Our distributors keep asking for a palm-sized caged quadcopter with a camera. It's for beginners of 14 and up, who will fly it round the living room, bump it into everything and watch the picture live on a phone. I want to build 200,000 a year. Ready to fly it has to fit the tray we already use, 85 x 80 x 30 mm inside, and weigh under 32 g. Flight time should be 0.08 h a charge, so just under five minutes, at 3.7 V and 7.5 W in hover. At full throttle it should lift at least 1.3 times its own weight.

It flies from our existing 2.4 GHz handset and needs 25 m of range. It also has to charge on our existing USB lead, which takes one 3.7 V lithium cell with a keyed two-pole BT2.0 plug. Think dry rooms, 5 to 40 °C, and falls of 1.5 m onto a wooden floor. The blades mustn't touch a flat wall it bumps into. The pilot has to see which end is the front. Anyone must be able to cut the power without a tool, but getting at the cell should take a screwdriver. Our service desk has to be able to replace a worn motor with ordinary bench tools.

Aim for a factory cost of 9 dollars without handset and charging lead; tooling has to pay back within one season. We're a mid-sized toy maker with our own tool room, plastics, rubber and metal presses, and a board line. Nearby we have the usual suppliers for castings, turned parts, sheet metal, wire, foam, film, prints, motors and cells.

The designer's answer:

**What five minutes in the air asks for**

I start with the weight, because everything else follows from it. My budget is 25 g, but the pieces as I size them come to about 30 g: 12.6 g of cage and frame, 7.3 g of motors and propellers, 6.7 g of cell and plug, 2.6 g of electronics and 1 g of screws and pads. I do the lift sums at 30 g, so each rotor carries 7.5 g, or 0.074 N.

Rotor diameter decides the power. A 28.9 mm propeller sweeps 6.6 cm², so the air must pass through it at √(0.074 / (2 × 1.2 × 0.00066)) = 6.8 m/s. That is about 0.5 W of ideal power a rotor. Could I fill the tray? At 85 mm wide, after wall, spine and gaps, a 33 mm propeller fits, and ideal power falls by 12%. But the larger cage adds about 2 g, and power rises with weight to the power 1.5, or 10%. The two nearly cancel, and the tray would have no slack. I settle on a cage of 77 x 69 mm with the rotor axes at ±21.8 and ±17.5 mm.

For the drive I compare brushless motors, geared brushed motors and direct brushed ones. Brushless motors last longer, but each needs a three-phase driver, and four of them would weigh on the 9 dollars. Gears add parts and noise. A 6 x 15 mm coreless brushed motor with the propeller straight on its 0.8 mm shaft needs one transistor. I take the fast winding, 21,000 rpm a volt and about 1 ohm. At 52,000 rpm it needs 52,000 / 21,000 + 1.2 A × 1 ohm = 3.7 V, which is the cell's nominal voltage.

I estimate hover at about 43,500 rpm and 0.32 mN m a rotor, 7% above the motor's rated torque of 0.3 mN m; its peak is 0.8 mN m. Its two bronze sleeves carry the rotor, and I add no other bearings.

**Motors that are also the feet**

The motor must hang below its propeller anyway, so I let its housing reach the floor and need no separate legs. Each pod is 8.5 mm across at the top. The can stands on a ledge 3 mm above the floor, which sets the propeller's height. Four V-shaped crush ribs on a 5.85 mm circle grip the 6.0 mm can. Plastic grows faster than steel, but over 50 K that costs only 68e-6 × 6 × 50 = 0.02 mm of the 0.15 mm interference. If the can goes in with 45 N and a third of that stays as friction, it resists 15 × 3 = 45 mN m of twist, against 0.8. A 3.2 mm hole in the foot lets the service desk push a worn motor out.

A channel-section arm runs from each pod to the middle, and three struts 1.2 mm wide run to the wall. The motor's leads leave by a slot in the foot, climb the pod and lie in the arm's channel, held up by a clip and away from the blades. A plug would not pass the slot, so they are soldered.

**A cage that opens at half height**

The wall stands from 15 to 26 mm above the floor and surrounds the blades. The tips pass about 1 mm inside the side wall, and the wall's outer face is 2.2 mm beyond them. Sixteen windows, 9.2 x 7 mm, take out about 1.2 g. In a one-piece wall they would need moving slides on four sides of the tool. I split the cage at 20.5 mm, through the middle of the windows, so each half has open notches with sides leaning 3° and both tools simply open and close. That serves the payback and the cost.

Both halves are injection moulded in ABS, which is tough enough for knocks, with 1.2 mm walls and 0.75° of draft on the main walls. Ten pegs line them up, the four at the corners grip, and four 1.4 mm screws from below hold them. Over each rotor go a ring and eight spokes, 1.0 mm wide, 2 mm above the hub.

The propellers are moulded in PP, which bends where a stiffer plastic would snap. Two turn each way, like senses on a diagonal, so their torques cancel. A raised dot under each anticlockwise blade matches a dot on the arms where it belongs.

A hollow spine 10.2 mm wide runs from nose to tail and widens in the middle. It holds the flight board, with the camera at its front end. Four LEDs shine through windows in its flanks. A green film tab marks the nose and a white one the tail; die-cut film costs far less than another moulding.

**Five amps past a half-amp switch**

Full throttle takes 4 × 1.2 A plus 0.2 A for video, so 5 A; with all motors at their peak it is about 7.5 A. The cell is a 0.25 Ah pouch rated 35C, which gives 8.75 A, and the BT2.0 plug carries 9 A. A slide switch small enough for the tail carries 0.5 A. So it only drives the gate of a load switch on the board, which cuts every load. Pulling the plug does the same, and its 5 mm grip hangs free under the tail.

The cell lies under the floor in a bay with a vented cover and two screws. The bay sits 4.5 mm ahead of the middle: centred, its rear screw boss would run into the plug. I estimate the centre of mass 1.2 mm ahead of the middle, so a front rotor carries 30 × 18.7 / 35 / 2 = 8.0 g and a rear one 7.0 g. Foam pads press the cell on the cover and leave air above it. The Wi-Fi video module hangs under the board on four pins that lead its 0.7 W away, over a window in the floor. The controller shuts it down after a minute at rest.

The board is only 7.2 mm wide along the spine, so it takes four layers, which costs more than two. The control antenna sits on its nose; the video antenna runs out under the right-hand cross bar, away from it.

**Putting it together**

Motors go in first, with their leads brought up through the floor and bent aside. The tested board drops between them, then the camera is taped in and the board screwed down. The leads lie in notches in the board's edge, loop over and are soldered from above, in sight. Then come propellers, upper cage, tabs and cage screws; then antenna, pads, cell and cover. The plug goes in last, so nothing is live before that.

**Against the brief**

- Tray: met, 77 x 69.1 x 26.2 mm over bezel and tabs.
- Mass under 32 g: to be weighed. The sum gives about 30 g.
- 7.5 W in hover: missed. I expect 10 to 11.1 W with video. Even at my 25 g budget it would be about 10.5 × (25 / 30)^1.5 = 8.0 W, so I have to ask the buyer: may hover take up to 11.1 W, if the flight time is kept?
- 0.08 h of flight: to be tested. At the upper end of that power the cell lasts 0.25 Ah × 3.7 V / 11.1 W = 0.083 h, if it gives its whole charge at 3 A. So slim a margin has to be flown before the lower frame's tool is cut, because the bay is part of it. A 0.18 Ah cell would save 2 g and hover on about 9.5 W, but last only 0.18 × 3.7 / 9.5 = 0.07 h, about 4 minutes.
- Lift of 1.3 times the weight: to be tested at 3.7 V, where I estimate 1.4; missed on a half-spent cell, where I estimate only about 1.2. To keep 1.3 there, the craft must come down to 30 × 1.2 / 1.3 = 27.7 g or get stronger motors. Whether 1.3 at 3.7 V is enough, I have yet to ask the buyer.
- Range of 25 m, and 5 to 40 °C: to be tested.
- Handset: 2.4 GHz radio fitted; pairing to be tested.
- Live picture: camera and Wi-Fi module fitted; to be tested with a phone.
- Charging lead: met, BT2.0 on one 3.7 V cell.
- Fall of 1.5 m: to be tested. It brings 0.030 × 9.81 × 1.5 = 0.44 J, perhaps on one foot. The heads of the cell cover's screws hang 1.9 mm above the floor and may strike it when the frame bends.
- Blades off a flat wall: met while the cage keeps its shape, by 2.2 mm at the sides and more at the ends. How far it gives in a hard bump is to be tested.
- Front visible: tabs and lights fitted; to be tested across a room.
- Power cut without a tool, cell behind screws: met, by a knob that stands 2.8 mm out under the tail and by the cover's two screws.
- Motor replaceable: to be tested. A screwdriver, a soldering iron and a pin are enough to change it, but the new can goes into ribs that are already crushed.
- 200,000 a year: the moulded, die-cut and board-line pieces suit it; line rate to be tested.
- 9 dollars, and tooling paid back in one season: not costed. Brushed direct drive, tools without slides, film tabs and soldered leads serve it, but pieces, labour and tools have to be priced before any tool is ordered.

The weak spots come from my own trade-offs, and the first two stay open. The front motors hover at about 8.0 / 7.5 × 0.32 / 0.3 = 1.14 times their rated torque, so brushes will wear. That calls for a motor rated for 0.34 mN m, or a craft of about 30 / 1.14 = 26 g. The ring's 14.2 mm opening admits a fingertip, and the rotors are open from below. Bars that keep every finger out are more than the trade asks at 14 and up, and would soon use up the 7% of lift that 1.4 leaves over 1.3. Instead the pack warns of the blades, and a dummy finger held into them at full throttle must come out uncut before release. The video module runs hot on the ground, which is why it needs the timed shutdown.

The model that follows has the open rotors, still untried on a dummy finger. That holds up its release, because fingers are at risk. If the dummy is cut, the rotors need closer bars above and a guard below, and I must work out the lift again with their weight.

design.py (build123d, millimetres) builds the pieces and their assembly, and ends with product, the parts list, where each made piece names the folder of its shop programs. Its other words: bodies: what moves as one, the first standing still; joins: how the copies of a body hold; joints: a tree, each at 0 in the pose drawn; holds_by: the pair that keeps a setting, or hand, or load; stops: copies that meet at the end of a range; cables: drawn only; order: each copy with the way it comes from, and how far; show: about six seconds of the product at work; yearly: how many are made in a year; spec: the ratings, loads, sizes and flows of such a product; drives: what moves each axis; balances: it walks, flies, swims or balances.

FILE: design.py
"""Caged mini quadcopter: four coreless motors in a two-piece moulded cage.

The lens looks toward -y, +x is the craft's left side, and it stands on its four motor pods.
"""
from functools import cache
from math import hypot, radians, tan

from build123d import *


# Cage
WIDTH, LENGTH, CORNER_R = 77, 69, 7.5
BOTTOM, SEAM, TOP = 15, 20.5, 26
WALL, EDGE_R = 1.2, 0.4
DRAFT, RIB_DRAFT, SHUT_OFF = 0.75, 0.6, 3
FLOOR, CEILING = BOTTOM + WALL, TOP - WALL
WINDOW_W, WINDOW_H, WINDOW_R = 9.2, 7, 1.3
END_WINDOWS, SIDE_WINDOWS = (12.5, 27.5), (7.5, 22.5)
QUADRANTS = ((1, -1), (-1, -1), (-1, 1), (1, 1))  # front left, front right, rear right, rear left

# Rotors
ROTOR_X, ROTOR_Y = 21.8, 17.5
ARM_LENGTH = hypot(ROTOR_X, ROTOR_Y)
ROTOR_NAMES = ("front left", "front right", "rear right", "rear left")
ROTOR_SENSES = (-1, 1, -1, 1)  # 1 turns anticlockwise seen from above
BLADE_ANGLES = (136, 103, 97, 140)

# Grille over each rotor
RING_D, RIB_W, RIB_R, RIM_W, CROSS_BAR_W = 16.2, 1.0, 0.3, 1.4, 1.3
SPOKE_PHASE = 85  # the spokes leave the ring 45 degrees apart, clockwise from here
SPOKES = (  # outer end and bow
    ((22.5, 33.6), -0.15), ((35.2, 31.1), -0.3), ((37.6, 16.6), -0.1), ((37.6, 1.7), -0.6),
    ((20.7, 0), -0.15), ((9.2, 6.3), -0.1), ((4.6, 18.0), -0.15), ((5.6, 33.3), -0.6))

# Spine
SPINE_W = 10.2
SPINE_FLARE = ((SPINE_W / 2, 11.3), (9.9, 6.6), (11.2, 3.7), (13.2, 1.8))
SPINE_BLEND, EAR_X, EAR_D = 2.5, 15.6, 3.6
LIGHT_Y, LIGHT_W, LIGHT_H = 15, 3.4, 5.6

# Posts, pegs and screws
CORNER_POST, SIDE_POST, END_POST = (35, 31), (36.7, 0), (6.2, 32.7)
UPPER_POST_D, LOWER_POST_D = 2.3, 3.2
PEG_D, PEG_L, PEG_DRAFT, PEG_HOLE_D, PEG_GRIP_D = 1.2, 2, 1.5, 1.5, 1.15  # a corner peg grips at its root only, and lets go at about 7 N
SCREW_D, PILOT_D, CLEAR_D, BOSS_D = 1.4, 1.1, 1.7, 3.5
CAGE_SCREW_L, SHORT_SCREW_L = 9, 5
NOSE_BOSS_Y, TAIL_BOSS_Y = -26.9, 30.3
CAGE_SCREWS = ((EAR_X, 0), (-EAR_X, 0), (0, NOSE_BOSS_Y), (0, TAIL_BOSS_Y))

# Motor: brushed coreless 0615
MOTOR_D, MOTOR_L, SHAFT_D, SHAFT_OUT = 6, 15, 0.8, 4.1
CAN_WALL, CAP_L, TUBE_D, BEARING_D, BEARING_L = 0.25, 1, 2.1, 1.5, 1.3
MAGNET_D, MAGNET_Z, MAGNET_L = 3.8, 4, 8.6
WINDING_D, WINDING_BORE, WINDING_Z, WINDING_L, COMMUTATOR_D = 5.1, 4.2, 3, 10.6, 1.5

# Pods, arms and struts
POD_D, FOOT_R, POD_FLOOR, FOOT_HOLE_D = 8.5, 1, 1.1, 3.2
LEDGE_Z, POD_BORE, CUP_D = 3, 6.1, 5.2
SEAT_D, SEAT_L, SEAT_RIBS = 5.85, 10, 4  # still tight on the smallest can when it is hot
SEAT_RIB_W, SEAT_RIB_ANGLE = 0.05, 60  # the crest of a V, which crushes before the pod's wall yields
FOOT_SLOT_W, FOOT_SLOT_H = 2.1, 3.4
ARM_W, ARM_H, CHANNEL_W = 3.9, 3.7, 1.6
CLIP_AT, CLIP_L, CLIP_T = 17.5, 2, 1
STRUT_W, STRUT_ROOT, SIDE_STRUT_ROOT = 1.2, 2.6, 4
LUG_AT, LUG_D, LUG_Z = 6, 4.2, 10.4
LEAD_HOLE_AT, LEAD_HOLE_D = 9.4, 1.7
PIP_D, PIP_H, ARM_PIP_AT = 1, 0.25, 21.5  # the mark of the anticlockwise hand, on blades and arms

# Cell, its bay and cover
CELL_W, CELL_L, CELL_T, CELL_R = 19, 25, 8, 2.5  # pouch size 801923 with its protection board
BAY_W, BAY_L, BAY_Y, BAY_R, BAY_Z = 22, 28.4, -4.5, 2, 4.2
BAY_FRONT, BAY_REAR = BAY_Y - BAY_L / 2, BAY_Y + BAY_L / 2
COVER_Z = BAY_Z - WALL
COVER_SCREWS = [(-4.6, BAY_REAR + 1), (0, BAY_FRONT - 1)]  # the rear one stands beside the cell's leads
CELL_LEAD_D, LEAD_NOTCH_W, LEAD_NOTCH_H = 1.2, 4.4, 2
VENT_W, VENT_L, VENT_PITCH, VENTS = 2, 12, 4.5, 5
PAD_W, PAD_L, PAD_T, PAD_R, PAD_PITCH, PAD_SQUEEZE = 12, 4.2, 3, 1, 21.2, 0.25  # drawn free; the cell squeezes them by that share
PAD_SEAT_Z = BAY_Z + CELL_T + PAD_T * (1 - PAD_SQUEEZE)

# Propeller
HUB_D, HUB_H, HUB_R, HUB_VENT_D, BLADES = 3.2, 4.4, 0.7, 0.4, 3
BORE_D, BORE_GRIP_D, BORE_L = 0.9, 0.72, 3.7
HUB_Z = LEDGE_Z + MOTOR_L + SHAFT_OUT - BORE_L
BLADE_T, BLADE_LAND, CAMBER = 0.8, 0.3, 0.04  # middle and trailing edge are as thin as PP fills
BLADE_SECTION = ((0.04, 0.35), (0.14, 0.87), (0.3, 1), (0.65, 1), (0.85, 0.75), (1, 0))  # share of the chord and of the belly: a round nose and a tapered tail
LEADING_Z = 3.4
BLADE_ROWS = (  # radius, leading edge, trailing edge, fall from one to the other; a pitch of 15 suits the motor
    (1, 0.9, -0.9, 1.5), (2.8, 1.1, -2.4, 2.1), (5.2, 1.1, -4.7, 2.4), (8, 1, -6.2, 2.2),
    (11, 0.8, -5.4, 1.4), (13, 0.5, -3.8, 0.85), (14, 0.1, -2.6, 0.5), (14.35, -0.5, -1.6, 0.2))

# Flight board and what hangs on it
BOARD_T, BOARD_GAP, BOARD_HALF_W, BOARD_FRONT, BOARD_REAR = 0.8, 0.3, 11.2, -24.8, 28
BOARD_Z = SEAM - BOARD_T
BOARD_SCREWS = ((8.5, 0), (-8.5, 0))
TAIL_RIBS_Y, TAIL_RIB_X, TAIL_RIB_W = (19.6, 23.3), 3, 0.8
MOTOR_PADS, MOTOR_PAD_D, BOARD_NOTCH_W = ((8.4, 2.6), (6.6, 2.8)), 0.5, 1.8  # plus and minus, in each quadrant
PART_GAP, PLAY = 0.4, 0.25  # round what the board carries, and between faces that must not touch

# Power switch, which slides across the tail
SWITCH_Y, SWITCH_SIZE, SWITCH_PITCH, SWITCH_HOLE_D = 26.2, (8.6, 3.7, 3.5), 2.5, 0.8  # SS12D00G4
KNOB_W, KNOB_L, SWITCH_TRAVEL = 1.5, 4, 2
SWITCH_PINS = [(k * SWITCH_PITCH, SWITCH_Y) for k in (1, 0, -1)]

# The cell's keyed socket and plug
SOCKET_Y, SOCKET_SIZE, SOCKET_WALL, SOCKET_DEPTH, SOCKET_KEY = 17, (6.2, 3.2, 5.2), 0.5, 3.6, 0.7  # BT2.0
CONTACT_D, CONTACT_PITCH, SOCKET_HOLE_D, PLUG_GRIP_L = 1, 2.5, 1.2, 5
SOCKET_PINS = [(k * CONTACT_PITCH / 2, SOCKET_Y) for k in (1, -1)]
SOCKET_MOUTH_Z = BOARD_Z - SOCKET_SIZE[2]

# Video module, which hangs under the board's middle, and its antenna
VIDEO_SIZE, VIDEO_STANDOFF, VIDEO_CHIPS, VIDEO_CHIPS_Y = (9.5, 16, 0.6), 2.5, (6.5, 8, 1), -2.6
VIDEO_PINS, VIDEO_PIN_D, VIDEO_HOLE_D = [(4, 7), (4, -7), (-4, -7), (-4, 7.4)], 0.5, 0.7  # one is offset, so that it fits one way only
AIR_WINDOW_W, AIR_WINDOW_L, AIR_WINDOW_Y = 9, 12.4, -2.2
ANTENNA_D, ANTENNA_Y, ANTENNA_SLOT_W, ANTENNA_TIP_X = 0.8, 2.8, 1.2, -36
FORKS_X, FORK_SIZE, FORK_GAP = (-26, -33), (1.5, 2.6, 1.2), 0.75

# Camera
BEZEL_D, BEZEL_STEP_D, LENS_D, LENS_PLAY = 5.6, 4.8, 4.2, 0.2
CAMERA_W, CAMERA_L = 7, 4.1
CAMERA_Y = -LENGTH / 2 + WALL + LENS_PLAY

# Tabs
TAB_T, TAB_R = 0.2, 0.5
FRONT_TAB_Y, FRONT_TAB_W, FRONT_TAB_L, FRONT_TAB_SLANT = -30.8, 10.8, 4, 72
REAR_TAB_Y, REAR_TAB_W, REAR_TAB_L = 33.1, 14.6, 1.8

UP = (Align.CENTER, Align.CENTER, Align.MIN)
DOWN = (Align.CENTER, Align.CENTER, Align.MAX)


def slope(height, angle=DRAFT):
    return height * tan(radians(angle))


def level(z, way=1):
    """A horizontal plane that faces up (1) or down (-1)."""
    return Plane((0, 0, z), x_dir=(way, 0, 0), z_dir=(0, 0, way))


def fourfold(*points):
    """The points with their mirror images about both centre lines."""
    return sorted({(sx * x, sy * y) for x, y in points for sx, sy in QUADRANTS})


def arm_frame(sx, sy):
    """x runs from the middle of the craft to the rotor of that quadrant."""
    return Plane((0, 0, 0), x_dir=(sx * ROTOR_X, sy * ROTOR_Y, 0), z_dir=(0, 0, 1))


def drafted(plan, height):
    """The outline drawn up from z = 0, narrowing by the draft."""
    with BuildPart() as prism:
        extrude(plan, amount=height, dir=(0, 0, 1))
        draft(prism.faces().filter_by(Plane.XY, reverse=True), Plane.XY, DRAFT)
    return prism.part


def post(diameter, height):
    """A round post on z = 0, narrowing by the draft."""
    with BuildPart() as cone:
        Cone(diameter / 2, diameter / 2 - slope(height), height, align=UP)
    return cone.part


def pilot_pin(depth):
    """A screw's pilot hole from z = 0 up, of its nominal size half way in."""
    taper = slope(depth / 2, RIB_DRAFT)
    with BuildPart() as pin:
        Cone(PILOT_D / 2 + taper, PILOT_D / 2 - taper, depth, align=UP)
    return pin.part


def lobed_pin(diameter, grip, depth, angle=0):
    """A hole from z = 0 up with three flats on the grip's diameter: they crush on a pin, and the corners take what they lose."""
    with BuildPart() as pin:
        for z in (0, depth):
            with BuildSketch(level(z)):
                Circle(diameter / 2 - slope(z, angle))
                RegularPolygon(grip / 2 - slope(z, angle), 3, major_radius=False, mode=Mode.INTERSECT)
        loft(ruled=True)
    return pin.part


def pip():
    """A raised dot that stands on z = 0."""
    with BuildPart() as dot:
        with Locations((0, 0, -PIP_H)):
            Cone(PIP_D / 2 + PIP_H / 2, PIP_D / 2 - PIP_H / 2, 2 * PIP_H, align=UP)
    return dot.part


ARMS = [arm_frame(*q).location for q in QUADRANTS]
POSTS = fourfold(CORNER_POST, SIDE_POST, END_POST)


# Outlines that the two halves share

@cache
def cage_plan(inset=0):
    with BuildSketch() as plan:
        RectangleRounded(WIDTH - 2 * inset, LENGTH - 2 * inset, CORNER_R - inset)
    return plan.sketch


@cache
def spine_plan(inset=0):
    """The spine from wall to wall, with its scalloped middle and two ears."""
    quarter = [(SPINE_W / 2, LENGTH / 2 + 2), *SPINE_FLARE, (EAR_X, EAR_D / 2)]
    side = quarter + [(x, -y) for x, y in reversed(quarter)]
    with BuildSketch() as plan:
        Polygon(*reversed(side + [(-x, -y) for x, y in side]), align=None)
        fillet([v for v in plan.vertices() if abs(v.Y) < LENGTH / 4 and abs(v.X) < EAR_X - 1], SPINE_BLEND)
        with Locations((EAR_X, 0), (-EAR_X, 0)):
            Circle(EAR_D / 2)
        if inset:
            offset(amount=-inset)
        Rectangle(2 * SPINE_FLARE[-1][0] if inset else WIDTH, LENGTH - (2 * WALL if inset else WALL), mode=Mode.INTERSECT)
    return plan.sketch


@cache
def notch(width, height, radius):
    """Half a window, open to the seam; its sides lean so that steel shuts on steel."""
    lean = slope(height, SHUT_OFF)
    with BuildSketch() as shape:
        Polygon((-width / 2, 0), (width / 2, 0), (width / 2 - lean, height), (lean - width / 2, height), align=None)
        fillet(shape.vertices().group_by(Axis.Y)[-1], radius)
    return shape.sketch


@cache
def window_tools(way, reach=1):
    """The wall's sixteen windows and the lens hole, in the upper (1) or lower (-1) half."""
    places = [((s * x, n * (LENGTH / 2 - 2 * WALL)), (0, n, 0)) for x in END_WINDOWS for s, n in QUADRANTS]
    places += [((n * (WIDTH / 2 - 2 * WALL), s * y), (n, 0, 0)) for y in SIDE_WINDOWS for s, n in QUADRANTS]
    with BuildPart() as tools:
        for (x, y), out in places:
            face = Plane((x, y, SEAM), x_dir=Vector(0, 0, way).cross(Vector(out)), z_dir=out)
            extrude(face * notch(WINDOW_W, WINDOW_H / 2, WINDOW_R), amount=2 * WALL + reach, dir=out)
        with BuildSketch(Plane((0, 2 * WALL - LENGTH / 2, SEAM), x_dir=(way, 0, 0), z_dir=(0, -1, 0))):
            Circle(BEZEL_D / 2 + LENS_PLAY)
            split(bisect_by=Plane.ZX)
        extrude(amount=2 * WALL + reach)
    return tools.part


@cache
def cage_half(way):
    """Wall, spine, posts and bosses, from the seam up (1) or down (-1) to the flat outside face."""
    height = TOP - SEAM
    seam, inside, outside = level(SEAM, way), level(SEAM + way * (height - WALL), -way), level(SEAM + way * height, -way)
    root, depth, post_d = (inside, height - WALL, UPPER_POST_D) if way > 0 else (outside, height, LOWER_POST_D)
    with BuildPart() as half:
        add(seam * drafted(cage_plan(), height))
        fillet(half.edges().group_by(Axis.Z)[-1 if way > 0 else 0], EDGE_R)
        add(seam * drafted(cage_plan(WALL), depth), mode=Mode.SUBTRACT)
        add(root * drafted(spine_plan(), depth))
        with Locations([root.location * Pos(x, y) for x, y in POSTS]):
            add(post(post_d, depth))
        add(seam * drafted(spine_plan(WALL), height - WALL), mode=Mode.SUBTRACT)

        # screw bosses in nose and tail
        with Locations([inside.location * Pos(0, y) for y in (NOSE_BOSS_Y, TAIL_BOSS_Y)]):
            add(post(BOSS_D, height - WALL))

        # ribs at the board's nose, socket and switch: the lower ones carry it, the upper ones stop it
        with BuildSketch(mode=Mode.PRIVATE) as ribs:
            with Locations((0, NOSE_BOSS_Y)):
                Rectangle(1, BOARD_FRONT + 0.8 - NOSE_BOSS_Y, align=(Align.CENTER, Align.MIN))
            with Locations([(side * (TAIL_RIB_X + WALL / 2), y) for side in (1, -1) for y in TAIL_RIBS_Y]):
                Rectangle(WALL, TAIL_RIB_W)
        for rib in ribs.faces():
            add(inside * drafted(rib, height - WALL - (PLAY if way > 0 else BOARD_T)))

        # rails: the camera is taped on the lower ones, and the upper ones stop it
        with BuildSketch(inside):
            with Locations((0, CAMERA_Y + CAMERA_L / 2 - WALL / 2)):
                with GridLocations(CAMERA_W - 2.5, 0, 2, 1):
                    Rectangle(1, CAMERA_L - 0.5)
        extrude(amount=height - WALL - CAMERA_W / 2 - (PLAY if way > 0 else 0))

        add(window_tools(way), mode=Mode.SUBTRACT)
        for y in (LIGHT_Y, -LIGHT_Y):
            across = Plane((0, y, SEAM), x_dir=(0, way, 0), z_dir=(1, 0, 0))
            extrude(across * notch(LIGHT_W, LIGHT_H / 2, EDGE_R), amount=SPINE_W / 2 + 1, both=True, mode=Mode.SUBTRACT)
    return half.part


# Upper cage

@cache
def grille_openings():
    """The nine openings over each rotor, between ring, spokes, rim, cross bar and spine."""
    ring_r = (RING_D - RIB_W) / 2
    with BuildSketch() as quarter:
        add(cage_plan(RIM_W))
        with Locations((0, CROSS_BAR_W / 2)):
            Rectangle(WIDTH, LENGTH, align=Align.MIN, mode=Mode.INTERSECT)
        add(offset(spine_plan(), 0.1, mode=Mode.PRIVATE), mode=Mode.SUBTRACT)
        with Locations(CORNER_POST, SIDE_POST, END_POST):
            Circle(UPPER_POST_D / 2 + 0.1, mode=Mode.SUBTRACT)
        for k, (end, bow) in enumerate(SPOKES):
            start = Vector(ROTOR_X, ROTOR_Y) + Vector(ring_r, 0).rotate(Axis.Z, SPOKE_PHASE - 45 * k)
            with BuildLine(mode=Mode.PRIVATE) as spoke:
                SagittaArc(start, end, bow)
            SlotArc(spoke.edge(), RIB_W, mode=Mode.SUBTRACT)
        with Locations((ROTOR_X, ROTOR_Y)):
            Circle(RING_D / 2, mode=Mode.SUBTRACT)
    with BuildSketch() as openings:
        for face in quarter.faces().filter_by(lambda f: f.area > 5):
            add(offset(offset(face, -RIB_R, mode=Mode.PRIVATE), RIB_R, mode=Mode.PRIVATE))
        with Locations((ROTOR_X, ROTOR_Y)):
            Circle(RING_D / 2 - RIB_W)
        mirror(about=Plane.YZ)
        mirror(about=Plane.XZ)
    return openings.sketch


@cache
def make_upper_cage():
    with BuildPart() as cage:
        add(cage_half(1))
        extrude(level(CEILING) * grille_openings(), amount=WALL, dir=(0, 0, 1), mode=Mode.SUBTRACT)
        top = cage.faces().sort_by(Axis.Z)[-1]
        fillet([edge for wire in top.inner_wires() for edge in wire.edges()], RIB_R)
        with Locations([(x, y, SEAM) for x, y in POSTS]):
            Cone(PEG_D / 2 - slope(PEG_L, PEG_DRAFT), PEG_D / 2, PEG_L, align=DOWN)
        chamfer(cage.edges().group_by(Axis.Z)[0], 0.3)
        with Locations([(x, y, SEAM) for x, y in CAGE_SCREWS]):
            Cylinder(PILOT_D / 2, CEILING - SEAM, align=UP, mode=Mode.SUBTRACT)
    return cage.part


# Lower frame

@cache
def pod_pin():
    """The inside of a pod: lead-in, drafted bore, parallel crush ribs that grip the 6 mm can, ledge, and a cup for the leads."""
    seat, bore, cup, seat_top = SEAT_D / 2, POD_BORE / 2, CUP_D / 2, LEDGE_Z + SEAT_L
    mouth = bore + slope(FLOOR - LEDGE_Z)
    apex = seat - SEAT_RIB_W / 2 / slope(1, SEAT_RIB_ANGLE / 2)
    flank = slope(mouth - apex, SEAT_RIB_ANGLE / 2)
    with BuildPart() as rib:
        with BuildSketch(level(LEDGE_Z)):
            Polygon((apex, 0), (mouth, -flank), (mouth, flank), align=None)
        extrude(amount=SEAT_L + 1)
        with BuildSketch(Plane.XZ):
            Polygon((0, LEDGE_Z), (seat, LEDGE_Z), (seat, seat_top), (mouth, seat_top + 1), (0, seat_top + 1), align=None)
        revolve(axis=Axis.Z, mode=Mode.SUBTRACT)
    with BuildPart() as pin:
        with BuildSketch(Plane.XZ):
            Polygon((0, POD_FLOOR), (cup - slope(LEDGE_Z - POD_FLOOR, SHUT_OFF), POD_FLOOR), (cup, LEDGE_Z), (bore, LEDGE_Z),
                    (mouth, FLOOR - 0.3), (mouth + 0.2, FLOOR), (0, FLOOR), align=None)
        revolve(axis=Axis.Z)
        with PolarLocations(0, SEAT_RIBS, start_angle=180 / SEAT_RIBS):
            add(rib.part, mode=Mode.SUBTRACT)
    return pin.part


@cache
def clip_pin():
    """The window over an arm's lead clip, through which the core forms the clip's back."""
    with BuildPart() as pin:
        for z, lean, flare in ((BOTTOM - ARM_H, 0, 0), (BOTTOM, slope(ARM_H, SHUT_OFF), slope(ARM_H))):
            with BuildSketch(level(z)):
                with Locations((CLIP_AT, 0)):
                    Rectangle(CLIP_L + 2 * lean, CHANNEL_W + 0.2 + 2 * flare)
        loft(ruled=True)
    return pin.part


def boss_pin():
    """It cores the front boss of the cell's cover from above."""
    return Pos(COVER_SCREWS[1]) * (level(FLOOR, -1) * post(CLEAR_D, FLOOR - BAY_Z - SHORT_SCREW_L - WALL))


@cache
def pod():
    with BuildPart() as body:
        with BuildSketch(Plane.XZ):
            Polygon((0, 0), (POD_D / 2 - slope(BOTTOM), 0), (POD_D / 2, BOTTOM), (POD_D / 2, FLOOR), (0, FLOOR), align=None)
        revolve(axis=Axis.Z)
        fillet(body.edges().filter_by(GeomType.CIRCLE).sort_by(Axis.Z)[0], FOOT_R)
        # the slot cuts the foot's wall on both sides and spares its floor
        extrude(Plane.YZ * notch(FOOT_SLOT_W + 0.2, FOOT_SLOT_H, 0.8), amount=POD_D, both=True, mode=Mode.SUBTRACT)
        Cone(CUP_D / 2 - slope(LEDGE_Z, SHUT_OFF), CUP_D / 2, LEDGE_Z, align=UP)
        # a worn motor is pushed out through the floor's hole
        Cylinder(FOOT_HOLE_D / 2, POD_FLOOR, align=UP, mode=Mode.SUBTRACT)
    return body.part


@cache
def arm_section(width, top, bottom, lean):
    """A section across an arm, of that width at its top; lean widens it downward."""
    foot = width / 2 + slope(top - bottom, lean)
    with BuildSketch(Plane.YZ) as section:
        Polygon((-foot, bottom), (foot, bottom), (width / 2, top), (-width / 2, top), align=None)
    return section.sketch


@cache
def bay_plan(inset=0):
    with BuildSketch() as plan:
        with Locations((0, BAY_Y)):
            RectangleRounded(BAY_W - 2 * inset, BAY_L - 2 * inset, BAY_R - inset)
    return plan.sketch


def strut(end, root, lug=False):
    """From the rear left pod to a post of the wall, deepest at its root; one of the three has a round lug there."""
    axis = Vector(ROTOR_X, ROTOR_Y)
    span, foot = Vector(end) - axis, STRUT_W / 2 - slope(BOTTOM, RIB_DRAFT)
    with BuildPart() as web:
        with BuildSketch(Plane.XZ):
            Polygon((SEAT_D / 2, FLOOR - root), (span.length - LOWER_POST_D, BOTTOM), (span.length, BOTTOM),
                    (span.length, FLOOR), (SEAT_D / 2, FLOOR), align=None)
            if lug:
                with Locations((LUG_AT, LUG_Z + LUG_D / 2)):
                    Circle(LUG_D / 2)
        extrude(amount=STRUT_W, both=True)
        with BuildSketch(Plane.YZ):
            Polygon((0, 0), (foot, 0), (STRUT_W / 2, BOTTOM), (STRUT_W / 2, SEAM), (0, SEAM), align=None)
            mirror(about=Plane.YZ)
        extrude(amount=span.length + 1, mode=Mode.INTERSECT)
    return Plane(axis, x_dir=span, z_dir=(0, 0, 1)) * web.part


@cache
def motor_mount():
    """The rear left pod, with its arm to the middle and three struts to the wall's posts."""
    arm, axis = arm_frame(1, 1).location, Vector(ROTOR_X, ROTOR_Y)
    with BuildPart() as mount:
        add(arm * Pos(ARM_LENGTH, 0) * pod())
        extrude(arm * Pos(LEAD_HOLE_AT, 0) * arm_section(ARM_W, BOTTOM, BOTTOM - ARM_H, -DRAFT), amount=ARM_LENGTH - LEAD_HOLE_AT, dir=axis)
        add([strut(CORNER_POST, STRUT_ROOT), strut(SIDE_POST, SIDE_STRUT_ROOT, lug=True), strut(END_POST, STRUT_ROOT)])
        with Locations(arm * Pos(CLIP_AT, 0, BOTTOM - ARM_H)):
            Box(CLIP_L, ARM_W - 2 * slope(ARM_H), CLIP_T, align=DOWN)
        add(arm * Pos(ARM_LENGTH, 0) * pod_pin(), mode=Mode.SUBTRACT)
    return mount.part


@cache
def lead_way():
    """The room for a motor's leads: the arm's channel, the slot in the bay's wall and the hole in the floor."""
    with BuildPart() as way:
        extrude(Pos(LEAD_HOLE_AT, 0) * arm_section(CHANNEL_W, BOTTOM - WALL, COVER_Z, DRAFT), amount=ARM_LENGTH - POD_D / 2 - LEAD_HOLE_AT, dir=(1, 0, 0))
        with Locations((CLIP_AT, 0, BOTTOM - ARM_H)):
            Box(CLIP_L, ARM_W, CLIP_T, align=DOWN, mode=Mode.SUBTRACT)
        add(clip_pin())
        with Locations((LEAD_HOLE_AT, 0, BOTTOM)):
            Cylinder(LEAD_HOLE_D / 2, WALL, align=UP)
    return way.part


@cache
def switch_plan(margin):
    with BuildSketch() as plan:
        with Locations((0, SWITCH_Y)):
            RectangleRounded(SWITCH_SIZE[0] + 2 * margin, SWITCH_SIZE[1] + 2 * margin, margin)
    return plan.sketch


@cache
def make_lower_frame():
    with BuildPart() as bay:
        extrude(level(BOTTOM) * bay_plan(), amount=WALL)
        add(level(BOTTOM, -1) * drafted(bay_plan(), BOTTOM - BAY_Z))
        # bosses for the cover's screws; the front one stiffens the wall that meets obstacles
        with Locations([Pos(x, y) * level(BOTTOM, -1).location for x, y in COVER_SCREWS]):
            add(post(BOSS_D, BOTTOM - BAY_Z))

    with BuildPart() as bulges:  # in the spine's flanks, round the ends of the switch
        add(level(BOTTOM) * drafted(switch_plan(PLAY + 1.1), SEAM - BOTTOM))
        add(level(SEAM, -1) * drafted(spine_plan(WALL), SEAM - FLOOR), mode=Mode.SUBTRACT)

    with BuildPart() as frame:
        add(motor_mount())
        mirror(about=Plane.YZ)
        mirror(about=Plane.XZ)
        with Locations((0, 0, BOTTOM)):
            with GridLocations(EAR_X + SIDE_POST[0], 0, 2, 1):
                Box(SIDE_POST[0] - EAR_X, CROSS_BAR_W, WALL, align=UP)
        add(bay.part)
        add(level(BAY_Z) * drafted(bay_plan(WALL), BOTTOM - BAY_Z), mode=Mode.SUBTRACT)
        add(cage_half(-1))
        add([arm * lead_way() for arm in ARMS], mode=Mode.SUBTRACT)
        with Locations([arm * Pos(ARM_PIP_AT, 0, BOTTOM) for arm, sense in zip(ARMS, ROTOR_SENSES) if sense > 0]):
            add(pip())

        # a seat for a foam pad at each end of the bay
        with Locations([(0, BAY_Y + k * (PAD_PITCH + WALL) / 2, PAD_SEAT_Z) for k in (-1, 1)]):
            Box(PAD_W, PAD_L + WALL, BOTTOM - PAD_SEAT_Z, align=UP)

        # a notch in the bay's rear wall for the cell's leads
        extrude(Plane.XZ.offset(-BAY_REAR) * Pos(0, BAY_Z) * notch(LEAD_NOTCH_W, LEAD_NOTCH_H, 0.8), amount=WALL + PLAY, mode=Mode.SUBTRACT)

        # the video antenna's slot in the bay's side, and two forks that pinch it under the cross bar
        extrude(Pos(-BAY_W / 2, ANTENNA_Y) * arm_section(ANTENNA_SLOT_W, BOTTOM, BAY_Z, DRAFT), amount=WALL + PLAY, dir=(1, 0, 0), mode=Mode.SUBTRACT)
        fork_l, fork_w, fork_h = FORK_SIZE
        with Locations([(x, 0, BOTTOM - fork_h) for x in FORKS_X]):
            Box(fork_l, fork_w, fork_h + WALL, align=UP)
            Box(fork_l, FORK_GAP, fork_h, align=UP, mode=Mode.SUBTRACT)

        # posts for the board
        with Locations([(x, y, FLOOR) for x, y in BOARD_SCREWS]):
            add(post(BOSS_D, BOARD_Z - FLOOR))

        # the switch's pocket
        add(bulges.part)
        add(level(SEAM, -1) * drafted(switch_plan(PLAY + 0.1), BOARD_T + SWITCH_SIZE[2] + PLAY), mode=Mode.SUBTRACT)

        # openings in the floor for the video module's cooling air, the cell's socket and the switch's knob
        with BuildSketch(level(BOTTOM)):
            with Locations((0, AIR_WINDOW_Y)):
                RectangleRounded(AIR_WINDOW_W, AIR_WINDOW_L, 1)
            with Locations((0, SOCKET_Y)):
                RectangleRounded(SOCKET_SIZE[0] + 2 * PART_GAP, SOCKET_SIZE[1] + 2 * PART_GAP, EDGE_R)
            with Locations((0, SWITCH_Y)):
                RectangleRounded(KNOB_W + SWITCH_TRAVEL + 2 * PART_GAP, KNOB_W + 2 * PART_GAP, EDGE_R)
        extrude(amount=WALL, mode=Mode.SUBTRACT)

        # holes for pegs and screws: the corner pegs are gripped, the others have play
        with Locations([level(SEAM, -1).location * Pos(x, y) for x, y in fourfold(CORNER_POST)]):
            add(lobed_pin(PEG_HOLE_D, PEG_GRIP_D, SEAM - FLOOR, RIB_DRAFT), mode=Mode.SUBTRACT)
        with Locations([level(SEAM, -1).location * Pos(x, y) for x, y in fourfold(SIDE_POST, END_POST)]):
            add(post(PEG_HOLE_D, SEAM - FLOOR), mode=Mode.SUBTRACT)
        with Locations([(x, y, BOTTOM) for x, y in CAGE_SCREWS]):
            Cone(CLEAR_D / 2, CLEAR_D / 2 + slope(SEAM - BOTTOM), SEAM - BOTTOM, align=UP, mode=Mode.SUBTRACT)
        with Locations([level(BOARD_Z, -1).location * Pos(x, y) for x, y in BOARD_SCREWS]):
            add(pilot_pin(BOARD_Z - BOTTOM), mode=Mode.SUBTRACT)
        with Locations([(x, y, BAY_Z) for x, y in COVER_SCREWS]):
            add(pilot_pin(SHORT_SCREW_L), mode=Mode.SUBTRACT)
        add(boss_pin(), mode=Mode.SUBTRACT)
    return frame.part


@cache
def make_cell_cover():
    """A vented plate on the bay's rim, with a screw at each end."""
    with BuildPart() as cover:
        with BuildSketch():
            add(bay_plan(slope(BOTTOM - BAY_Z)))
            with Locations(COVER_SCREWS):
                Circle(BOSS_D / 2 + 0.4)
        extrude(amount=WALL)
        fillet(cover.edges().group_by(Axis.Z)[0], RIB_R)
        with BuildSketch():
            with Locations((0, BAY_Y)):
                with GridLocations(0, VENT_PITCH, 1, VENTS):
                    SlotOverall(VENT_L, VENT_W)
            with Locations(COVER_SCREWS):
                Circle(CLEAR_D / 2)
        extrude(amount=WALL, mode=Mode.SUBTRACT)
    return cover.part


# Propellers

def blade_line(row, hand):
    """Leading edge, middle and trailing edge of a blade's camber line, as (y, z)."""
    _, lead, trail, fall = row
    return [Vector(hand * lead, LEADING_Z), Vector(hand * (lead + trail) / 2, LEADING_Z - fall / 2 + CAMBER * (lead - trail)),
            Vector(hand * trail, LEADING_Z - fall)]


@cache
def propeller(hand):
    """Three cambered, twisted blades on a hub that is pressed on the 0.8 mm shaft; hand 1 lifts when it turns anticlockwise."""
    with BuildPart() as blade:
        for row in BLADE_ROWS:
            radius, lead, trail, fall = row
            nose, _, tail = blade_line(row, hand)
            steep = hypot(lead - trail, fall) / (lead - trail)
            thickness = min(BLADE_T, BLADE_LAND + (lead - trail) / 6)
            back, face = [], []
            for along, belly in BLADE_SECTION:
                centre = nose + (tail - nose) * along + Vector(0, 4 * along * (1 - along) * CAMBER * (lead - trail))
                half = Vector(0, steep * (BLADE_LAND + belly * (thickness - BLADE_LAND)) / 2)
                back.append(centre + half)
                face.append(centre - half)
            with BuildSketch(Plane.YZ.offset(radius)):
                with BuildLine():
                    Spline(*reversed(face), nose, *back)
                    Line(back[-1], face[-1])
                make_face()
        loft()
        if hand > 0:  # a dot under each blade, like that on the arms of its two motors
            radius, lead, trail, fall = BLADE_ROWS[2]
            middle = blade_line(BLADE_ROWS[2], hand)[1]
            add(Plane((radius, middle.X, middle.Y - BLADE_T / 2), z_dir=(0, fall, trail - lead)) * pip())
    with BuildPart() as rotor:
        Cylinder(HUB_D / 2, HUB_H, align=UP)
        fillet(rotor.edges().sort_by(Axis.Z)[-1], HUB_R)
        with PolarLocations(0, BLADES):
            add(blade.part)
        # the shaft's end stops on the bore's floor, which keeps the hub off the can
        add(lobed_pin(BORE_D, BORE_GRIP_D, BORE_L), mode=Mode.SUBTRACT)
        Cone(BORE_D / 2 + 0.15, BORE_GRIP_D / 2 - 0.05, 0.4, align=UP, mode=Mode.SUBTRACT)
        Cylinder(HUB_VENT_D / 2, HUB_H, align=UP, mode=Mode.SUBTRACT)
    return rotor.part


def make_propeller_cw():
    return propeller(-1)


def make_propeller_ccw():
    return propeller(1)


# Flight board

def board_holes():
    """Every hole of the board that takes a screw, a lead or a pin: (x, y, diameter)."""
    return [*((x, y, CLEAR_D) for x, y in BOARD_SCREWS),
            *((x, y, MOTOR_PAD_D) for x, y in fourfold(*MOTOR_PADS)),
            *((x, y, VIDEO_HOLE_D) for x, y in VIDEO_PINS),
            *((x, y, SWITCH_HOLE_D) for x, y in SWITCH_PINS),
            *((x, y, SOCKET_HOLE_D) for x, y in SOCKET_PINS)]


@cache
def board_plan():
    with BuildSketch() as plan:
        add(spine_plan(WALL + BOARD_GAP))
        with Locations((0, (BOARD_FRONT + BOARD_REAR) / 2)):
            Rectangle(2 * BOARD_HALF_W, BOARD_REAR - BOARD_FRONT, mode=Mode.INTERSECT)
        fillet(plan.vertices().filter_by(lambda v: abs(v.Y) > 20), 1)
        # a notch over each hole in the floor, where a motor's leads come round to the top
        with Locations([arm * Pos(LEAD_HOLE_AT + BOARD_NOTCH_W / 2, 0) for arm in ARMS]):
            SlotCenterToCenter(BOARD_NOTCH_W, BOARD_NOTCH_W, mode=Mode.SUBTRACT)
    return plan.sketch


@cache
def make_flight_board():
    with BuildPart() as board:
        extrude(board_plan(), amount=BOARD_T, dir=(0, 0, 1))
        for x, y, d in board_holes():
            with Locations((x, y, BOARD_T)):
                Hole(d / 2)
    return board.part


# Die-cut pieces

def make_front_tab():
    with BuildPart() as tab:
        with BuildSketch() as plan:
            Trapezoid(FRONT_TAB_W, FRONT_TAB_L, FRONT_TAB_SLANT)
            fillet(plan.vertices(), TAB_R)
        extrude(amount=TAB_T)
    return tab.part


def make_rear_tab():
    with BuildPart() as tab:
        with BuildSketch():
            RectangleRounded(REAR_TAB_W, REAR_TAB_L, TAB_R)
        extrude(amount=TAB_T)
    return tab.part


def make_cell_pad():
    """Foam at each end of the cell presses it on the cover, and leaves an air gap under the video module."""
    with BuildPart() as pad:
        with BuildSketch():
            RectangleRounded(PAD_W, PAD_L, PAD_R)
        extrude(amount=PAD_T)
    return pad.part


# Bought: the motor's parts, drawn from the motor's rear face, but magnet and bearing from their own ends

def turned(*profile):
    with BuildPart() as piece:
        with BuildSketch(Plane.XZ):
            Polygon(*profile, align=None)
        revolve(axis=Axis.Z)
    return piece.part


def make_motor_can():
    """The drawn can with the bearing tube that stands in its closed end."""
    outer, inner, lid = MOTOR_D / 2, MOTOR_D / 2 - CAN_WALL, MOTOR_L - 2 * CAN_WALL
    with BuildPart() as can:
        add(turned((inner, 0), (outer, 0), (outer, MOTOR_L), (BEARING_D / 2, MOTOR_L), (BEARING_D / 2, MAGNET_Z),
                   (TUBE_D / 2, MAGNET_Z), (TUBE_D / 2, lid), (inner, lid)))
        fillet(can.edges().group_by(Axis.Z)[-1].sort_by(SortBy.RADIUS)[-1], 0.4)
    return can.part


def sleeve(outer, bore, length):
    with BuildPart() as piece:
        with BuildSketch():
            Circle(outer / 2)
            Circle(bore / 2, mode=Mode.SUBTRACT)
        extrude(amount=length)
    return piece.part


def make_motor_magnet():
    return sleeve(MAGNET_D, TUBE_D, MAGNET_L)


def make_motor_bearing():
    return sleeve(BEARING_D, SHAFT_D + 0.03, BEARING_L)


def make_motor_end_cap():
    """Closes the can, stops the shaft's end and carries the two brushes."""
    with BuildPart() as cap:
        Cylinder(MOTOR_D / 2 - CAN_WALL, CAP_L, align=UP)
        with PolarLocations(COMMUTATOR_D / 2 + 0.07, 2):
            with Locations((0, 1.7, CAP_L)):
                Box(0.7, 0.7, 1.3, align=UP)
            with Locations((0, 0.6, CAP_L + 0.6)):
                Box(0.1, 2.4, 0.5, align=UP)
    return cap.part


def make_motor_winding():
    """The cup winding on the commutator's hub."""
    hub, foot = WINDING_Z + 0.6, CAP_L + 0.3
    return turned((SHAFT_D / 2, foot), (COMMUTATOR_D / 2, foot), (COMMUTATOR_D / 2, WINDING_Z), (WINDING_D / 2, WINDING_Z),
                  (WINDING_D / 2, WINDING_Z + WINDING_L), (WINDING_BORE / 2, WINDING_Z + WINDING_L), (WINDING_BORE / 2, hub), (SHAFT_D / 2, hub))


def make_motor_shaft():
    with BuildPart() as shaft:
        with Locations((0, 0, CAP_L)):
            Cylinder(SHAFT_D / 2, MOTOR_L + SHAFT_OUT - CAP_L, align=UP)
        chamfer(shaft.edges().filter_by(GeomType.CIRCLE), 0.15)
    return shaft.part


# Bought: cell, camera, video module, switch, socket, plug, screws

def make_cell():
    with BuildPart() as cell:
        Box(CELL_W, CELL_L, CELL_T, align=UP)
        fillet(cell.edges().filter_by(Axis.Y), CELL_R)
        fillet([edge for face in cell.faces().filter_by(Axis.Y) for edge in face.edges()], 0.6)
    return cell.part


def make_camera():
    """Sensor and lens holder behind z = 0, the barrel with its bezel before it."""
    with BuildPart() as camera:
        Box(CAMERA_W, CAMERA_W, CAMERA_L, align=DOWN)
        Cylinder(BEZEL_D / 2, WALL + LENS_PLAY + 0.1, align=UP)
        chamfer(camera.edges().group_by(Axis.Z)[-1], 0.2)
        add(make_camera_lens(), mode=Mode.SUBTRACT)
        Cylinder(LENS_D / 2, 2 * WALL, align=UP, mode=Mode.SUBTRACT)
        with Locations((0, 0, WALL)):
            Cylinder(BEZEL_STEP_D / 2, WALL, align=UP, mode=Mode.SUBTRACT)
    return camera.part


def make_camera_lens():
    flange = LENS_D / 2 + 0.3
    with BuildPart() as lens:
        with BuildSketch(Plane.XZ):
            with BuildLine():
                rim = Polyline((0, WALL + LENS_PLAY), (0, 0), (flange, 0), (flange, 0.4), (LENS_D / 2, 0.4), (LENS_D / 2, WALL - 0.4))
                TangentArc(rim @ 0, rim @ 1, tangent=(1, 0))
            make_face()
        revolve(axis=Axis.Z)
    return lens.part


def make_video_module():
    """It hangs chips downward on four shouldered pins, which lead its heat into the board; their shoulders are z = 0."""
    with BuildPart() as module:
        with Locations((0, 0, -VIDEO_STANDOFF)):
            Box(*VIDEO_SIZE, align=DOWN)
        with Locations((0, VIDEO_CHIPS_Y, -VIDEO_STANDOFF - VIDEO_SIZE[2])):
            Box(*VIDEO_CHIPS, align=DOWN)
        with Locations(VIDEO_PINS):
            Cylinder(VIDEO_PIN_D, VIDEO_STANDOFF, align=DOWN)
            Cylinder(VIDEO_PIN_D / 2, BOARD_T + 0.8, align=UP)
    return module.part


def make_switch():
    """Its face that sits on the board is z = 0."""
    with BuildPart() as switch:
        Box(*SWITCH_SIZE, align=DOWN)
        with Locations((0, 0, -SWITCH_SIZE[2])):
            Box(KNOB_W + SWITCH_TRAVEL, KNOB_W + 0.1, 1, align=UP, mode=Mode.SUBTRACT)
        with Locations((0, 0, -SWITCH_SIZE[2] + 1)):
            Box(2 * KNOB_W + SWITCH_TRAVEL + 1, KNOB_W + 1.1, 1.1, align=UP, mode=Mode.SUBTRACT)
        with GridLocations(SWITCH_PITCH, 0, 3, 1):
            Box(0.6, 0.3, BOARD_T + 0.8, align=UP)
    return switch.part


def make_switch_knob():
    with BuildPart() as knob:
        Box(KNOB_W, KNOB_W, KNOB_L + 1, align=DOWN)
        Box(2 * KNOB_W + 1, KNOB_W + 1, 1, align=UP)
    return knob.part


def keyed_plan(inset):
    """The socket's mouth: two cut corners let the plug in one way only."""
    with BuildSketch() as plan:
        Rectangle(SOCKET_SIZE[0] - 2 * inset, SOCKET_SIZE[1] - 2 * inset)
        chamfer(plan.vertices().group_by(Axis.Y)[-1], SOCKET_KEY)
    return plan.sketch


def make_cell_socket():
    """Its face that sits on the board is z = 0."""
    mouth = -SOCKET_SIZE[2]
    with BuildPart() as socket:
        Box(*SOCKET_SIZE, align=DOWN)
        extrude(level(mouth) * keyed_plan(SOCKET_WALL), amount=SOCKET_DEPTH, mode=Mode.SUBTRACT)
        with Locations((0, 0, mouth + 0.6)):
            with GridLocations(CONTACT_PITCH, 0, 2, 1):
                Cylinder(CONTACT_D / 2, SOCKET_SIZE[2] + BOARD_T, align=UP)
    return socket.part


def make_cell_plug():
    """Its shoulder is z = 0: above it the keyed nose with two contact holes, below it the grip."""
    with BuildPart() as plug:
        Box(SOCKET_SIZE[0], SOCKET_SIZE[1], PLUG_GRIP_L, align=DOWN)
        fillet(plug.edges().filter_by(Axis.Z), EDGE_R)
        extrude(keyed_plan(SOCKET_WALL + 0.05), amount=SOCKET_DEPTH - PLAY)
        chamfer(plug.edges().group_by(Axis.Z)[-1], 0.2)
        with GridLocations(CONTACT_PITCH, 0, 2, 1):
            Cylinder(CONTACT_D / 2 - 0.01, SOCKET_DEPTH, align=UP, mode=Mode.SUBTRACT)
    return plug.part


def make_screw(length):
    """Thread-forming pan head screw with a cross recess."""
    r = SCREW_D / 2
    with BuildPart() as screw:
        add(turned((0, -length), (0.15, -length), (r, 1.1 - length), (r, 0), (1.35, 0), (1.35, 0.65), (0.95, 1.15), (0, 1.15)))
        with Locations((0, 0, 0.45)):
            with PolarLocations(0, 2, angular_range=180):
                Box(1.5, 0.35, 1, align=UP, mode=Mode.SUBTRACT)
    return screw.part

MOTORS = [Location((sx * ROTOR_X, sy * ROTOR_Y, LEDGE_Z)) for sx, sy in QUADRANTS]
HUBS = [Location((sx * ROTOR_X, sy * ROTOR_Y, HUB_Z), (0, 0, angle)) for (sx, sy), angle in zip(QUADRANTS, BLADE_ANGLES)]
NOSE = Location((0, CAMERA_Y, SEAM), (90, 0, 0))

if __name__ == "__main__":
    can, magnet, bearing, end_cap = make_motor_can(), make_motor_magnet(), make_motor_bearing(), make_motor_end_cap()
    winding, shaft, pad = make_motor_winding(), make_motor_shaft(), make_cell_pad()
    cage_screw, short_screw = make_screw(CAGE_SCREW_L), make_screw(SHORT_SCREW_L)
    assembly = Compound(children=[
        Location() * make_lower_frame(),  # Lower frame-1
        Location() * make_upper_cage(),  # Upper cage-1
        Location((0, FRONT_TAB_Y, TOP)) * make_front_tab(),  # Front tab-1
        Location((0, REAR_TAB_Y, TOP)) * make_rear_tab(),  # Rear tab-1
        *[place * can for place in MOTORS],  # Motor can
        *[place * Pos(0, 0, MAGNET_Z) * magnet for place in MOTORS],  # Motor magnet
        *[place * Pos(0, 0, z) * bearing for place in MOTORS for z in (MAGNET_Z, MOTOR_L - BEARING_L)],  # Motor bearing
        *[place * end_cap for place in MOTORS],  # Motor end cap
        *[place * winding for place in MOTORS],  # Motor winding
        *[place * shaft for place in MOTORS],  # Motor shaft
        *[place * make_propeller_cw() for place in HUBS[0::2]],  # Propeller CW
        *[place * make_propeller_ccw() for place in HUBS[1::2]],  # Propeller CCW
        Location((0, 0, BOARD_Z)) * make_flight_board(),  # Flight board-1
        Location((0, SWITCH_Y, BOARD_Z)) * make_switch(),  # Power switch-1
        Location((-SWITCH_TRAVEL / 2, SWITCH_Y, BOARD_Z - SWITCH_SIZE[2] + 1)) * make_switch_knob(),  # Switch knob-1
        Location((0, SOCKET_Y, BOARD_Z)) * make_cell_socket(),  # Cell socket-1
        Location((0, SOCKET_Y, SOCKET_MOUTH_Z)) * make_cell_plug(),  # Cell plug-1
        NOSE * make_camera(),  # Camera-1
        NOSE * make_camera_lens(),  # Camera lens-1
        Location((0, 0, BOARD_Z)) * make_video_module(),  # Video module-1
        *[Location((0, BAY_Y + k * PAD_PITCH / 2, PAD_SEAT_Z - PAD_T)) * pad for k in (-1, 1)],  # Cell pad
        Location((0, BAY_Y, BAY_Z)) * make_cell(),  # Cell-1
        Location((0, 0, COVER_Z)) * make_cell_cover(),  # Cell cover-1
        *[Location((x, y, BOTTOM), (180, 0, 0)) * cage_screw for x, y in CAGE_SCREWS],  # Cage screw
        *[Location((x, y, SEAM)) * short_screw for x, y in BOARD_SCREWS],  # Short screw
        *[Location((x, y, COVER_Z), (180, 0, 0)) * short_screw for x, y in COVER_SCREWS],  # Short screw
    ])


# Leads

def motor_lead(quadrant, pole):
    """From the end cap through the foot's slot, up the pod, along the arm's channel, through the floor and the board's notch,
    and in a slack loop down into its hole from above."""
    (sx, sy), lead_z = quadrant, BOTTOM - WALL - 0.6
    arm, across = arm_frame(sx, sy), (0.35 if pole else -0.35) * sx * sy
    climb, leave = ARM_LENGTH - POD_D / 2 - 0.4, ARM_LENGTH - 1.35
    way = (((leave, LEDGE_Z), (0, -1)), (((leave + climb) / 2, POD_FLOOR + 0.3), (-1, 0)), ((climb, LEDGE_Z), (0, 1)),
           ((climb, lead_z - 2), (0, 1)), ((climb - 2, lead_z), (-1, 0)), ((CLIP_AT, lead_z), (-1, 0)),
           ((LEAD_HOLE_AT + 1.8, lead_z), (-1, 0)), ((LEAD_HOLE_AT, lead_z + 1.8), (0, 1)), ((LEAD_HOLE_AT, LOOP_Z), (0, 1)))
    points = [(arm.from_local_coords((s, across, z)), arm.x_dir * ds + Vector(0, 0, dz)) for (s, z), (ds, dz) in way]
    up, down = points[-1][0], Vector(sx * MOTOR_PADS[pole][0], sy * MOTOR_PADS[pole][1], LOOP_Z)
    points += [((up + down) / 2 + Vector(0, 0, (down - up).length / 2), (down - up).normalized()), (down, SINK), ((down.X, down.Y, SEAM), SINK)]
    return points


def lead(d, colour, *points):
    return {"d": d, "finish": f"{colour} plastic", "through": [["frame", list(at), list(heading)] for at, heading in points]}


def cell_lead(colour, x):
    """From the protection board in the cell's rear end, through the bay's notch and up into the plug."""
    plug_end, bend = SOCKET_MOUTH_Z - PLUG_GRIP_L, 3 * CELL_LEAD_D
    return lead(CELL_LEAD_D, colour, ((x, BAY_Y + CELL_L / 2, BAY_Z + LEAD_NOTCH_H / 2), AFT),
                ((x, SOCKET_Y - bend, plug_end - bend), AFT), ((x, SOCKET_Y, plug_end), RISE))


def video_antenna():
    """Down through the floor's window, out by the bay's slot and along the cross bar; it is screened as far as the bay's wall."""
    z, bend = BOTTOM - ANTENNA_D / 2, 3 * ANTENNA_D
    return lead(ANTENNA_D, "black", ((bend - AIR_WINDOW_W / 2, ANTENNA_Y, VIDEO_UNDERSIDE), SINK), ((-AIR_WINDOW_W / 2, ANTENNA_Y, VIDEO_UNDERSIDE - bend), RIGHT),
                ((-EAR_X - EAR_D / 2, ANTENNA_Y, z), RIGHT), ((FORKS_X[0] + FORK_SIZE[0], 0, z), RIGHT), ((ANTENNA_TIP_X, 0, z), RIGHT))


FULL_RPM, FULL_AMPS = 52000, 1.2
MOTOR = f"brushed coreless motor 0615, 6 x 15 mm, 3.7 V {FULL_AMPS} A, {FULL_RPM} rpm under load"  # wound for 21000 rpm a volt; two timed for each sense
CAMERA = "camera module 0.3 MP with fixed-focus lens, 3.3 V"
SWITCH = "slide switch SS12D00G4, SPDT, 0.5 A"
LEAD_COLOURS = {-1: ("red", "blue"), 1: ("white", "black")}
PROPELLERS = ("Propeller CW-1", "Propeller CCW-1", "Propeller CW-2", "Propeller CCW-2")
VIDEO_UNDERSIDE = BOARD_Z - VIDEO_STANDOFF - VIDEO_SIZE[2]
LOOP_Z, CAMERA_LEAD_X, CAMERA_LEAD_Z = SEAM + 1.8, 2.8, BOARD_Z - VIDEO_STANDOFF + 0.4
RISE, SINK, AFT, RIGHT = (0, 0, 1), (0, 0, -1), (0, 1, 0), (-1, 0, 0)

product = {
    "name": "Caged mini quadcopter drone (toy)",
    "yearly": 200000,
    "pieces": {
        "Lower frame": {"folder": "lower_frame", "material": "ABS", "finish": "#17151c plastic"},
        "Upper cage": {"folder": "upper_cage", "material": "ABS", "finish": "#17151c plastic"},
        "Cell cover": {"folder": "cell_cover", "material": "ABS", "finish": "#17151c plastic"},
        "Propeller CW": {"folder": "propeller_cw", "material": "PP", "finish": "white plastic"},
        "Propeller CCW": {"folder": "propeller_ccw", "material": "PP", "finish": "white plastic"},
        "Front tab": {"folder": "front_tab", "material": "PET", "finish": "#12b58c plastic"},
        "Rear tab": {"folder": "rear_tab", "material": "PET", "finish": "white plastic"},
        "Cell pad": {"folder": "cell_pad", "material": "foam", "finish": "dark grey foam"},
        "Flight board": {"folder": "flight_board", "material": "FR4", "finish": "#1f7a3c plastic"},
        "Motor can": {"bought": MOTOR, "material": "steel", "finish": "nickel", "grams": 0.65},
        "Motor magnet": {"bought": MOTOR, "material": "NdFeB", "finish": "dark grey paint", "grams": 0.5},
        "Motor bearing": {"bought": MOTOR, "material": "sintered bronze", "finish": "bronze", "grams": 0.01},
        "Motor end cap": {"bought": MOTOR, "material": "PA6", "finish": "white plastic", "grams": 0.06},
        "Motor winding": {"bought": MOTOR, "material": "copper", "finish": "copper", "grams": 0.35},
        "Motor shaft": {"bought": MOTOR, "material": "stainless steel 420", "finish": "stainless steel", "grams": 0.07},
        "Cell": {"bought": "LiPo pouch cell 801923, 3.7 V 0.25 Ah 35C, 25 mm long with its protection circuit and thermistor cut-out, two leads", "finish": "#26262a plastic", "grams": 6.4},
        "Camera": {"bought": CAMERA, "finish": "black plastic", "grams": 0.35},
        "Camera lens": {"bought": CAMERA, "material": "acrylic", "finish": "#5a48b0 plastic", "grams": 0.02},
        "Video module": {"bought": "Wi-Fi video module 2.4 GHz, 3.7 V 0.7 W, on four solder pins, with enable input and wire antenna", "finish": "#14406b plastic", "grams": 0.5},
        "Power switch": {"bought": SWITCH, "finish": "nickel", "grams": 0.22},
        "Switch knob": {"bought": SWITCH, "finish": "black plastic", "grams": 0.03},
        "Cell socket": {"bought": "battery socket BT2.0 for boards, 2 poles, keyed, 1 mm round pins, 9 A", "finish": "black plastic", "grams": 0.2},
        "Cell plug": {"bought": "battery plug BT2.0 on the cell's leads, 2 poles, keyed, 9 A", "finish": "black plastic", "grams": 0.25},
        "Cage screw": {"bought": f"TAPPING {SCREW_D}x{CAGE_SCREW_L}"},
        "Short screw": {"bought": f"TAPPING {SCREW_D}x{SHORT_SCREW_L}"},
    },
    "bodies": {
        "frame": ["Lower frame-1"],
        **{f"{name} rotor": [f"Motor shaft-{k}", f"Motor winding-{k}", PROPELLERS[k - 1]] for k, name in enumerate(ROTOR_NAMES, 1)},
        "knob": ["Switch knob-1"],
    },
    "joins": [
        *[[f"Motor can-{k}", "Lower frame-1", "press"] for k in range(1, 5)],
        *[[name, f"Motor shaft-{k}", "press"] for k, name in enumerate(PROPELLERS, 1)],
        ["Power switch-1", "Flight board-1", "solder"],
        ["Cell socket-1", "Flight board-1", "solder"],
        ["Video module-1", "Flight board-1", "solder"],
        ["Cell plug-1", "Cell socket-1", "press"],  # its spring contacts on the pins
        ["Upper cage-1", "Lower frame-1", "press"],  # the four corner pegs
        # these five are held by pressure-sensitive tape
        ["Camera-1", "Lower frame-1", "glue"],
        ["Cell pad-1", "Lower frame-1", "glue"],
        ["Cell pad-2", "Lower frame-1", "glue"],
        ["Front tab-1", "Upper cage-1", "glue"],
        ["Rear tab-1", "Upper cage-1", "glue"],
    ],
    "joints": [
        *[{"name": f"{name} propeller", "type": "hinge", "on": "frame", "moves": f"{name} rotor", "at": [sx * ROTOR_X, sy * ROTOR_Y, HUB_Z], "axis": [0, 0, 1]}
          for name, (sx, sy) in zip(ROTOR_NAMES, QUADRANTS)],
        {"name": "power", "type": "slide", "on": "frame", "moves": "knob", "at": [0, SWITCH_Y, FLOOR], "axis": [1, 0, 0], "range": [0, SWITCH_TRAVEL],
         "holds_by": ["Switch knob-1", "Power switch-1"]},  # by the switch's own detent; drawn off
    ],
    "stops": [{"joint": "power", "at": at, "between": ["Switch knob-1", "Power switch-1"]} for at in (0, SWITCH_TRAVEL)],
    # The rotors hover at 7% above their rated torque on average; at full throttle on 3.7 V they lift 1.4 times the weight in the cage.
    "drives": [{"joint": f"{name} propeller", "by": [f"Motor can-{k}", f"Motor winding-{k}"], "rated": 0.0003, "peak": 0.0008, "speed": FULL_RPM * 6, "brake": False}
               for k, name in enumerate(ROTOR_NAMES, 1)],
    "balances": True,
    # Rails:
    #   CELL   the cell, 3.7 V, 8.75 A at most, by two leads and its plug to the socket J1; it feeds only the load switch Q5 and Q5's gate
    #   VBAT   CELL behind Q5 and the shunt R7: 5 A at full throttle, 7.5 A with all four motors at their peak
    #   +3V0   regulator U4 on VBAT, 3.0 V, 300 mA: controller U1, inertial sensor U2 (I2C), radio U3 (SPI) with its chip antenna, four LEDs
    # Loads:
    #   motors M1 to M4, 1.2 A each and 1.8 A at their peak, between VBAT and the MOSFETs Q1 to Q4 (PWM from U1); two leads each, along the arms
    #   video module, 0.2 A from VBAT by its pins J6; U1 shuts it down after a minute at rest. It feeds and reads the camera through one four-core lead
    # Stop: the power switch carries only Q5's gate current, and cuts every load, the motors too; so does pulling the plug, which needs no tool.
    #   U1 reads the shunt through U5, holds the current to 7.5 A, and stops the motors when a blocked rotor draws more than its throttle asks.
    # Charging: the unplugged cell, in its bay or out of it, goes on the maker's USB lead, which holds the charger and its lamp and is left out like the handset.
    # The motors' leads are soldered, for a plug would not pass the slot in the foot. There are no brakes or encoders.
    "cables": [
        *[lead(0.5, LEAD_COLOURS[sense][pole], *motor_lead(quadrant, pole)) for quadrant, sense in zip(QUADRANTS, ROTOR_SENSES) for pole in (0, 1)],
        *[cell_lead(colour, x) for colour, (x, _) in zip(("red", "black"), SOCKET_PINS)],
        lead(0.9, "grey", ((CAMERA_LEAD_X, CAMERA_Y + CAMERA_L, CAMERA_LEAD_Z), AFT), ((CAMERA_LEAD_X, 0.5 - VIDEO_SIZE[1] / 2, CAMERA_LEAD_Z), AFT)),
        video_antenna(),
    ],
    "order": [
        {"put": ["Lower frame-1"]},
        *[{"put": [f"Motor can-{k}", f"Motor magnet-{k}", f"Motor bearing-{2 * k - 1}", f"Motor bearing-{2 * k}", f"Motor end cap-{k}", f"Motor winding-{k}", f"Motor shaft-{k}"],
           "from": [0, 0, 1], "travel": 25} for k in range(1, 5)],
        {"group": "board", "steps": [
            {"put": ["Flight board-1"]},
            {"put": ["Power switch-1", "Switch knob-1"], "from": [0, 0, -1], "travel": 8},
            {"put": ["Cell socket-1"], "from": [0, 0, -1], "travel": 8},
            {"put": ["Video module-1"], "from": [0, 0, -1], "travel": 8}]},
        {"put": ["@board"], "from": [0, 0, 1], "travel": 15},  # between the motors' leads, which are bent out over the spine's wall
        {"put": ["Camera-1", "Camera lens-1"], "from": [0, 0, 1], "travel": 12},  # it hangs on the video module's lead
        {"put": ["Short screw-1", "Short screw-2"], "from": [0, 0, 1], "travel": 10},  # then the leads go into notches and holes, and are soldered from above
        {"put": list(PROPELLERS), "from": [0, 0, 1], "travel": 10},
        {"put": ["Upper cage-1"], "from": [0, 0, 1], "travel": 15},
        {"put": ["Front tab-1", "Rear tab-1"], "from": [0, 0, 1], "travel": 8},
        {"put": [f"Cage screw-{k}" for k in range(1, 5)], "from": [0, 0, -1], "travel": 25},
        {"put": ["Cell pad-1", "Cell pad-2"], "from": [0, 0, -1], "travel": 18},  # after the video antenna is pressed into its forks
        {"put": ["Cell-1"], "from": [0, 0, -1], "travel": 18},
        {"put": ["Cell cover-1"], "from": [0, 0, -1], "travel": 10},
        {"put": ["Short screw-3", "Short screw-4"], "from": [0, 0, -1], "travel": 12},
        {"put": ["Cell plug-1"], "from": [0, 0, -1], "travel": 5},  # nothing is live until now
    ],
    "show": [
        {"move": {"power": SWITCH_TRAVEL}, "seconds": 0.5},
        {"light": True, "seconds": 0.5},
        {"move": {f"{name} propeller": 360 * sense for name, sense in zip(ROTOR_NAMES, ROTOR_SENSES)}, "seconds": 1.5},
        {"move": {f"{name} propeller": 2880 * sense for name, sense in zip(ROTOR_NAMES, ROTOR_SENSES)}, "seconds": 3.5, "steady": True},
    ],
    "spec": {"size": [WIDTH, LENGTH, TOP], "grams": 30, "volts": 3.7, "watts": 7.5, "run_hours": 0.08, "use": "toy"},
}
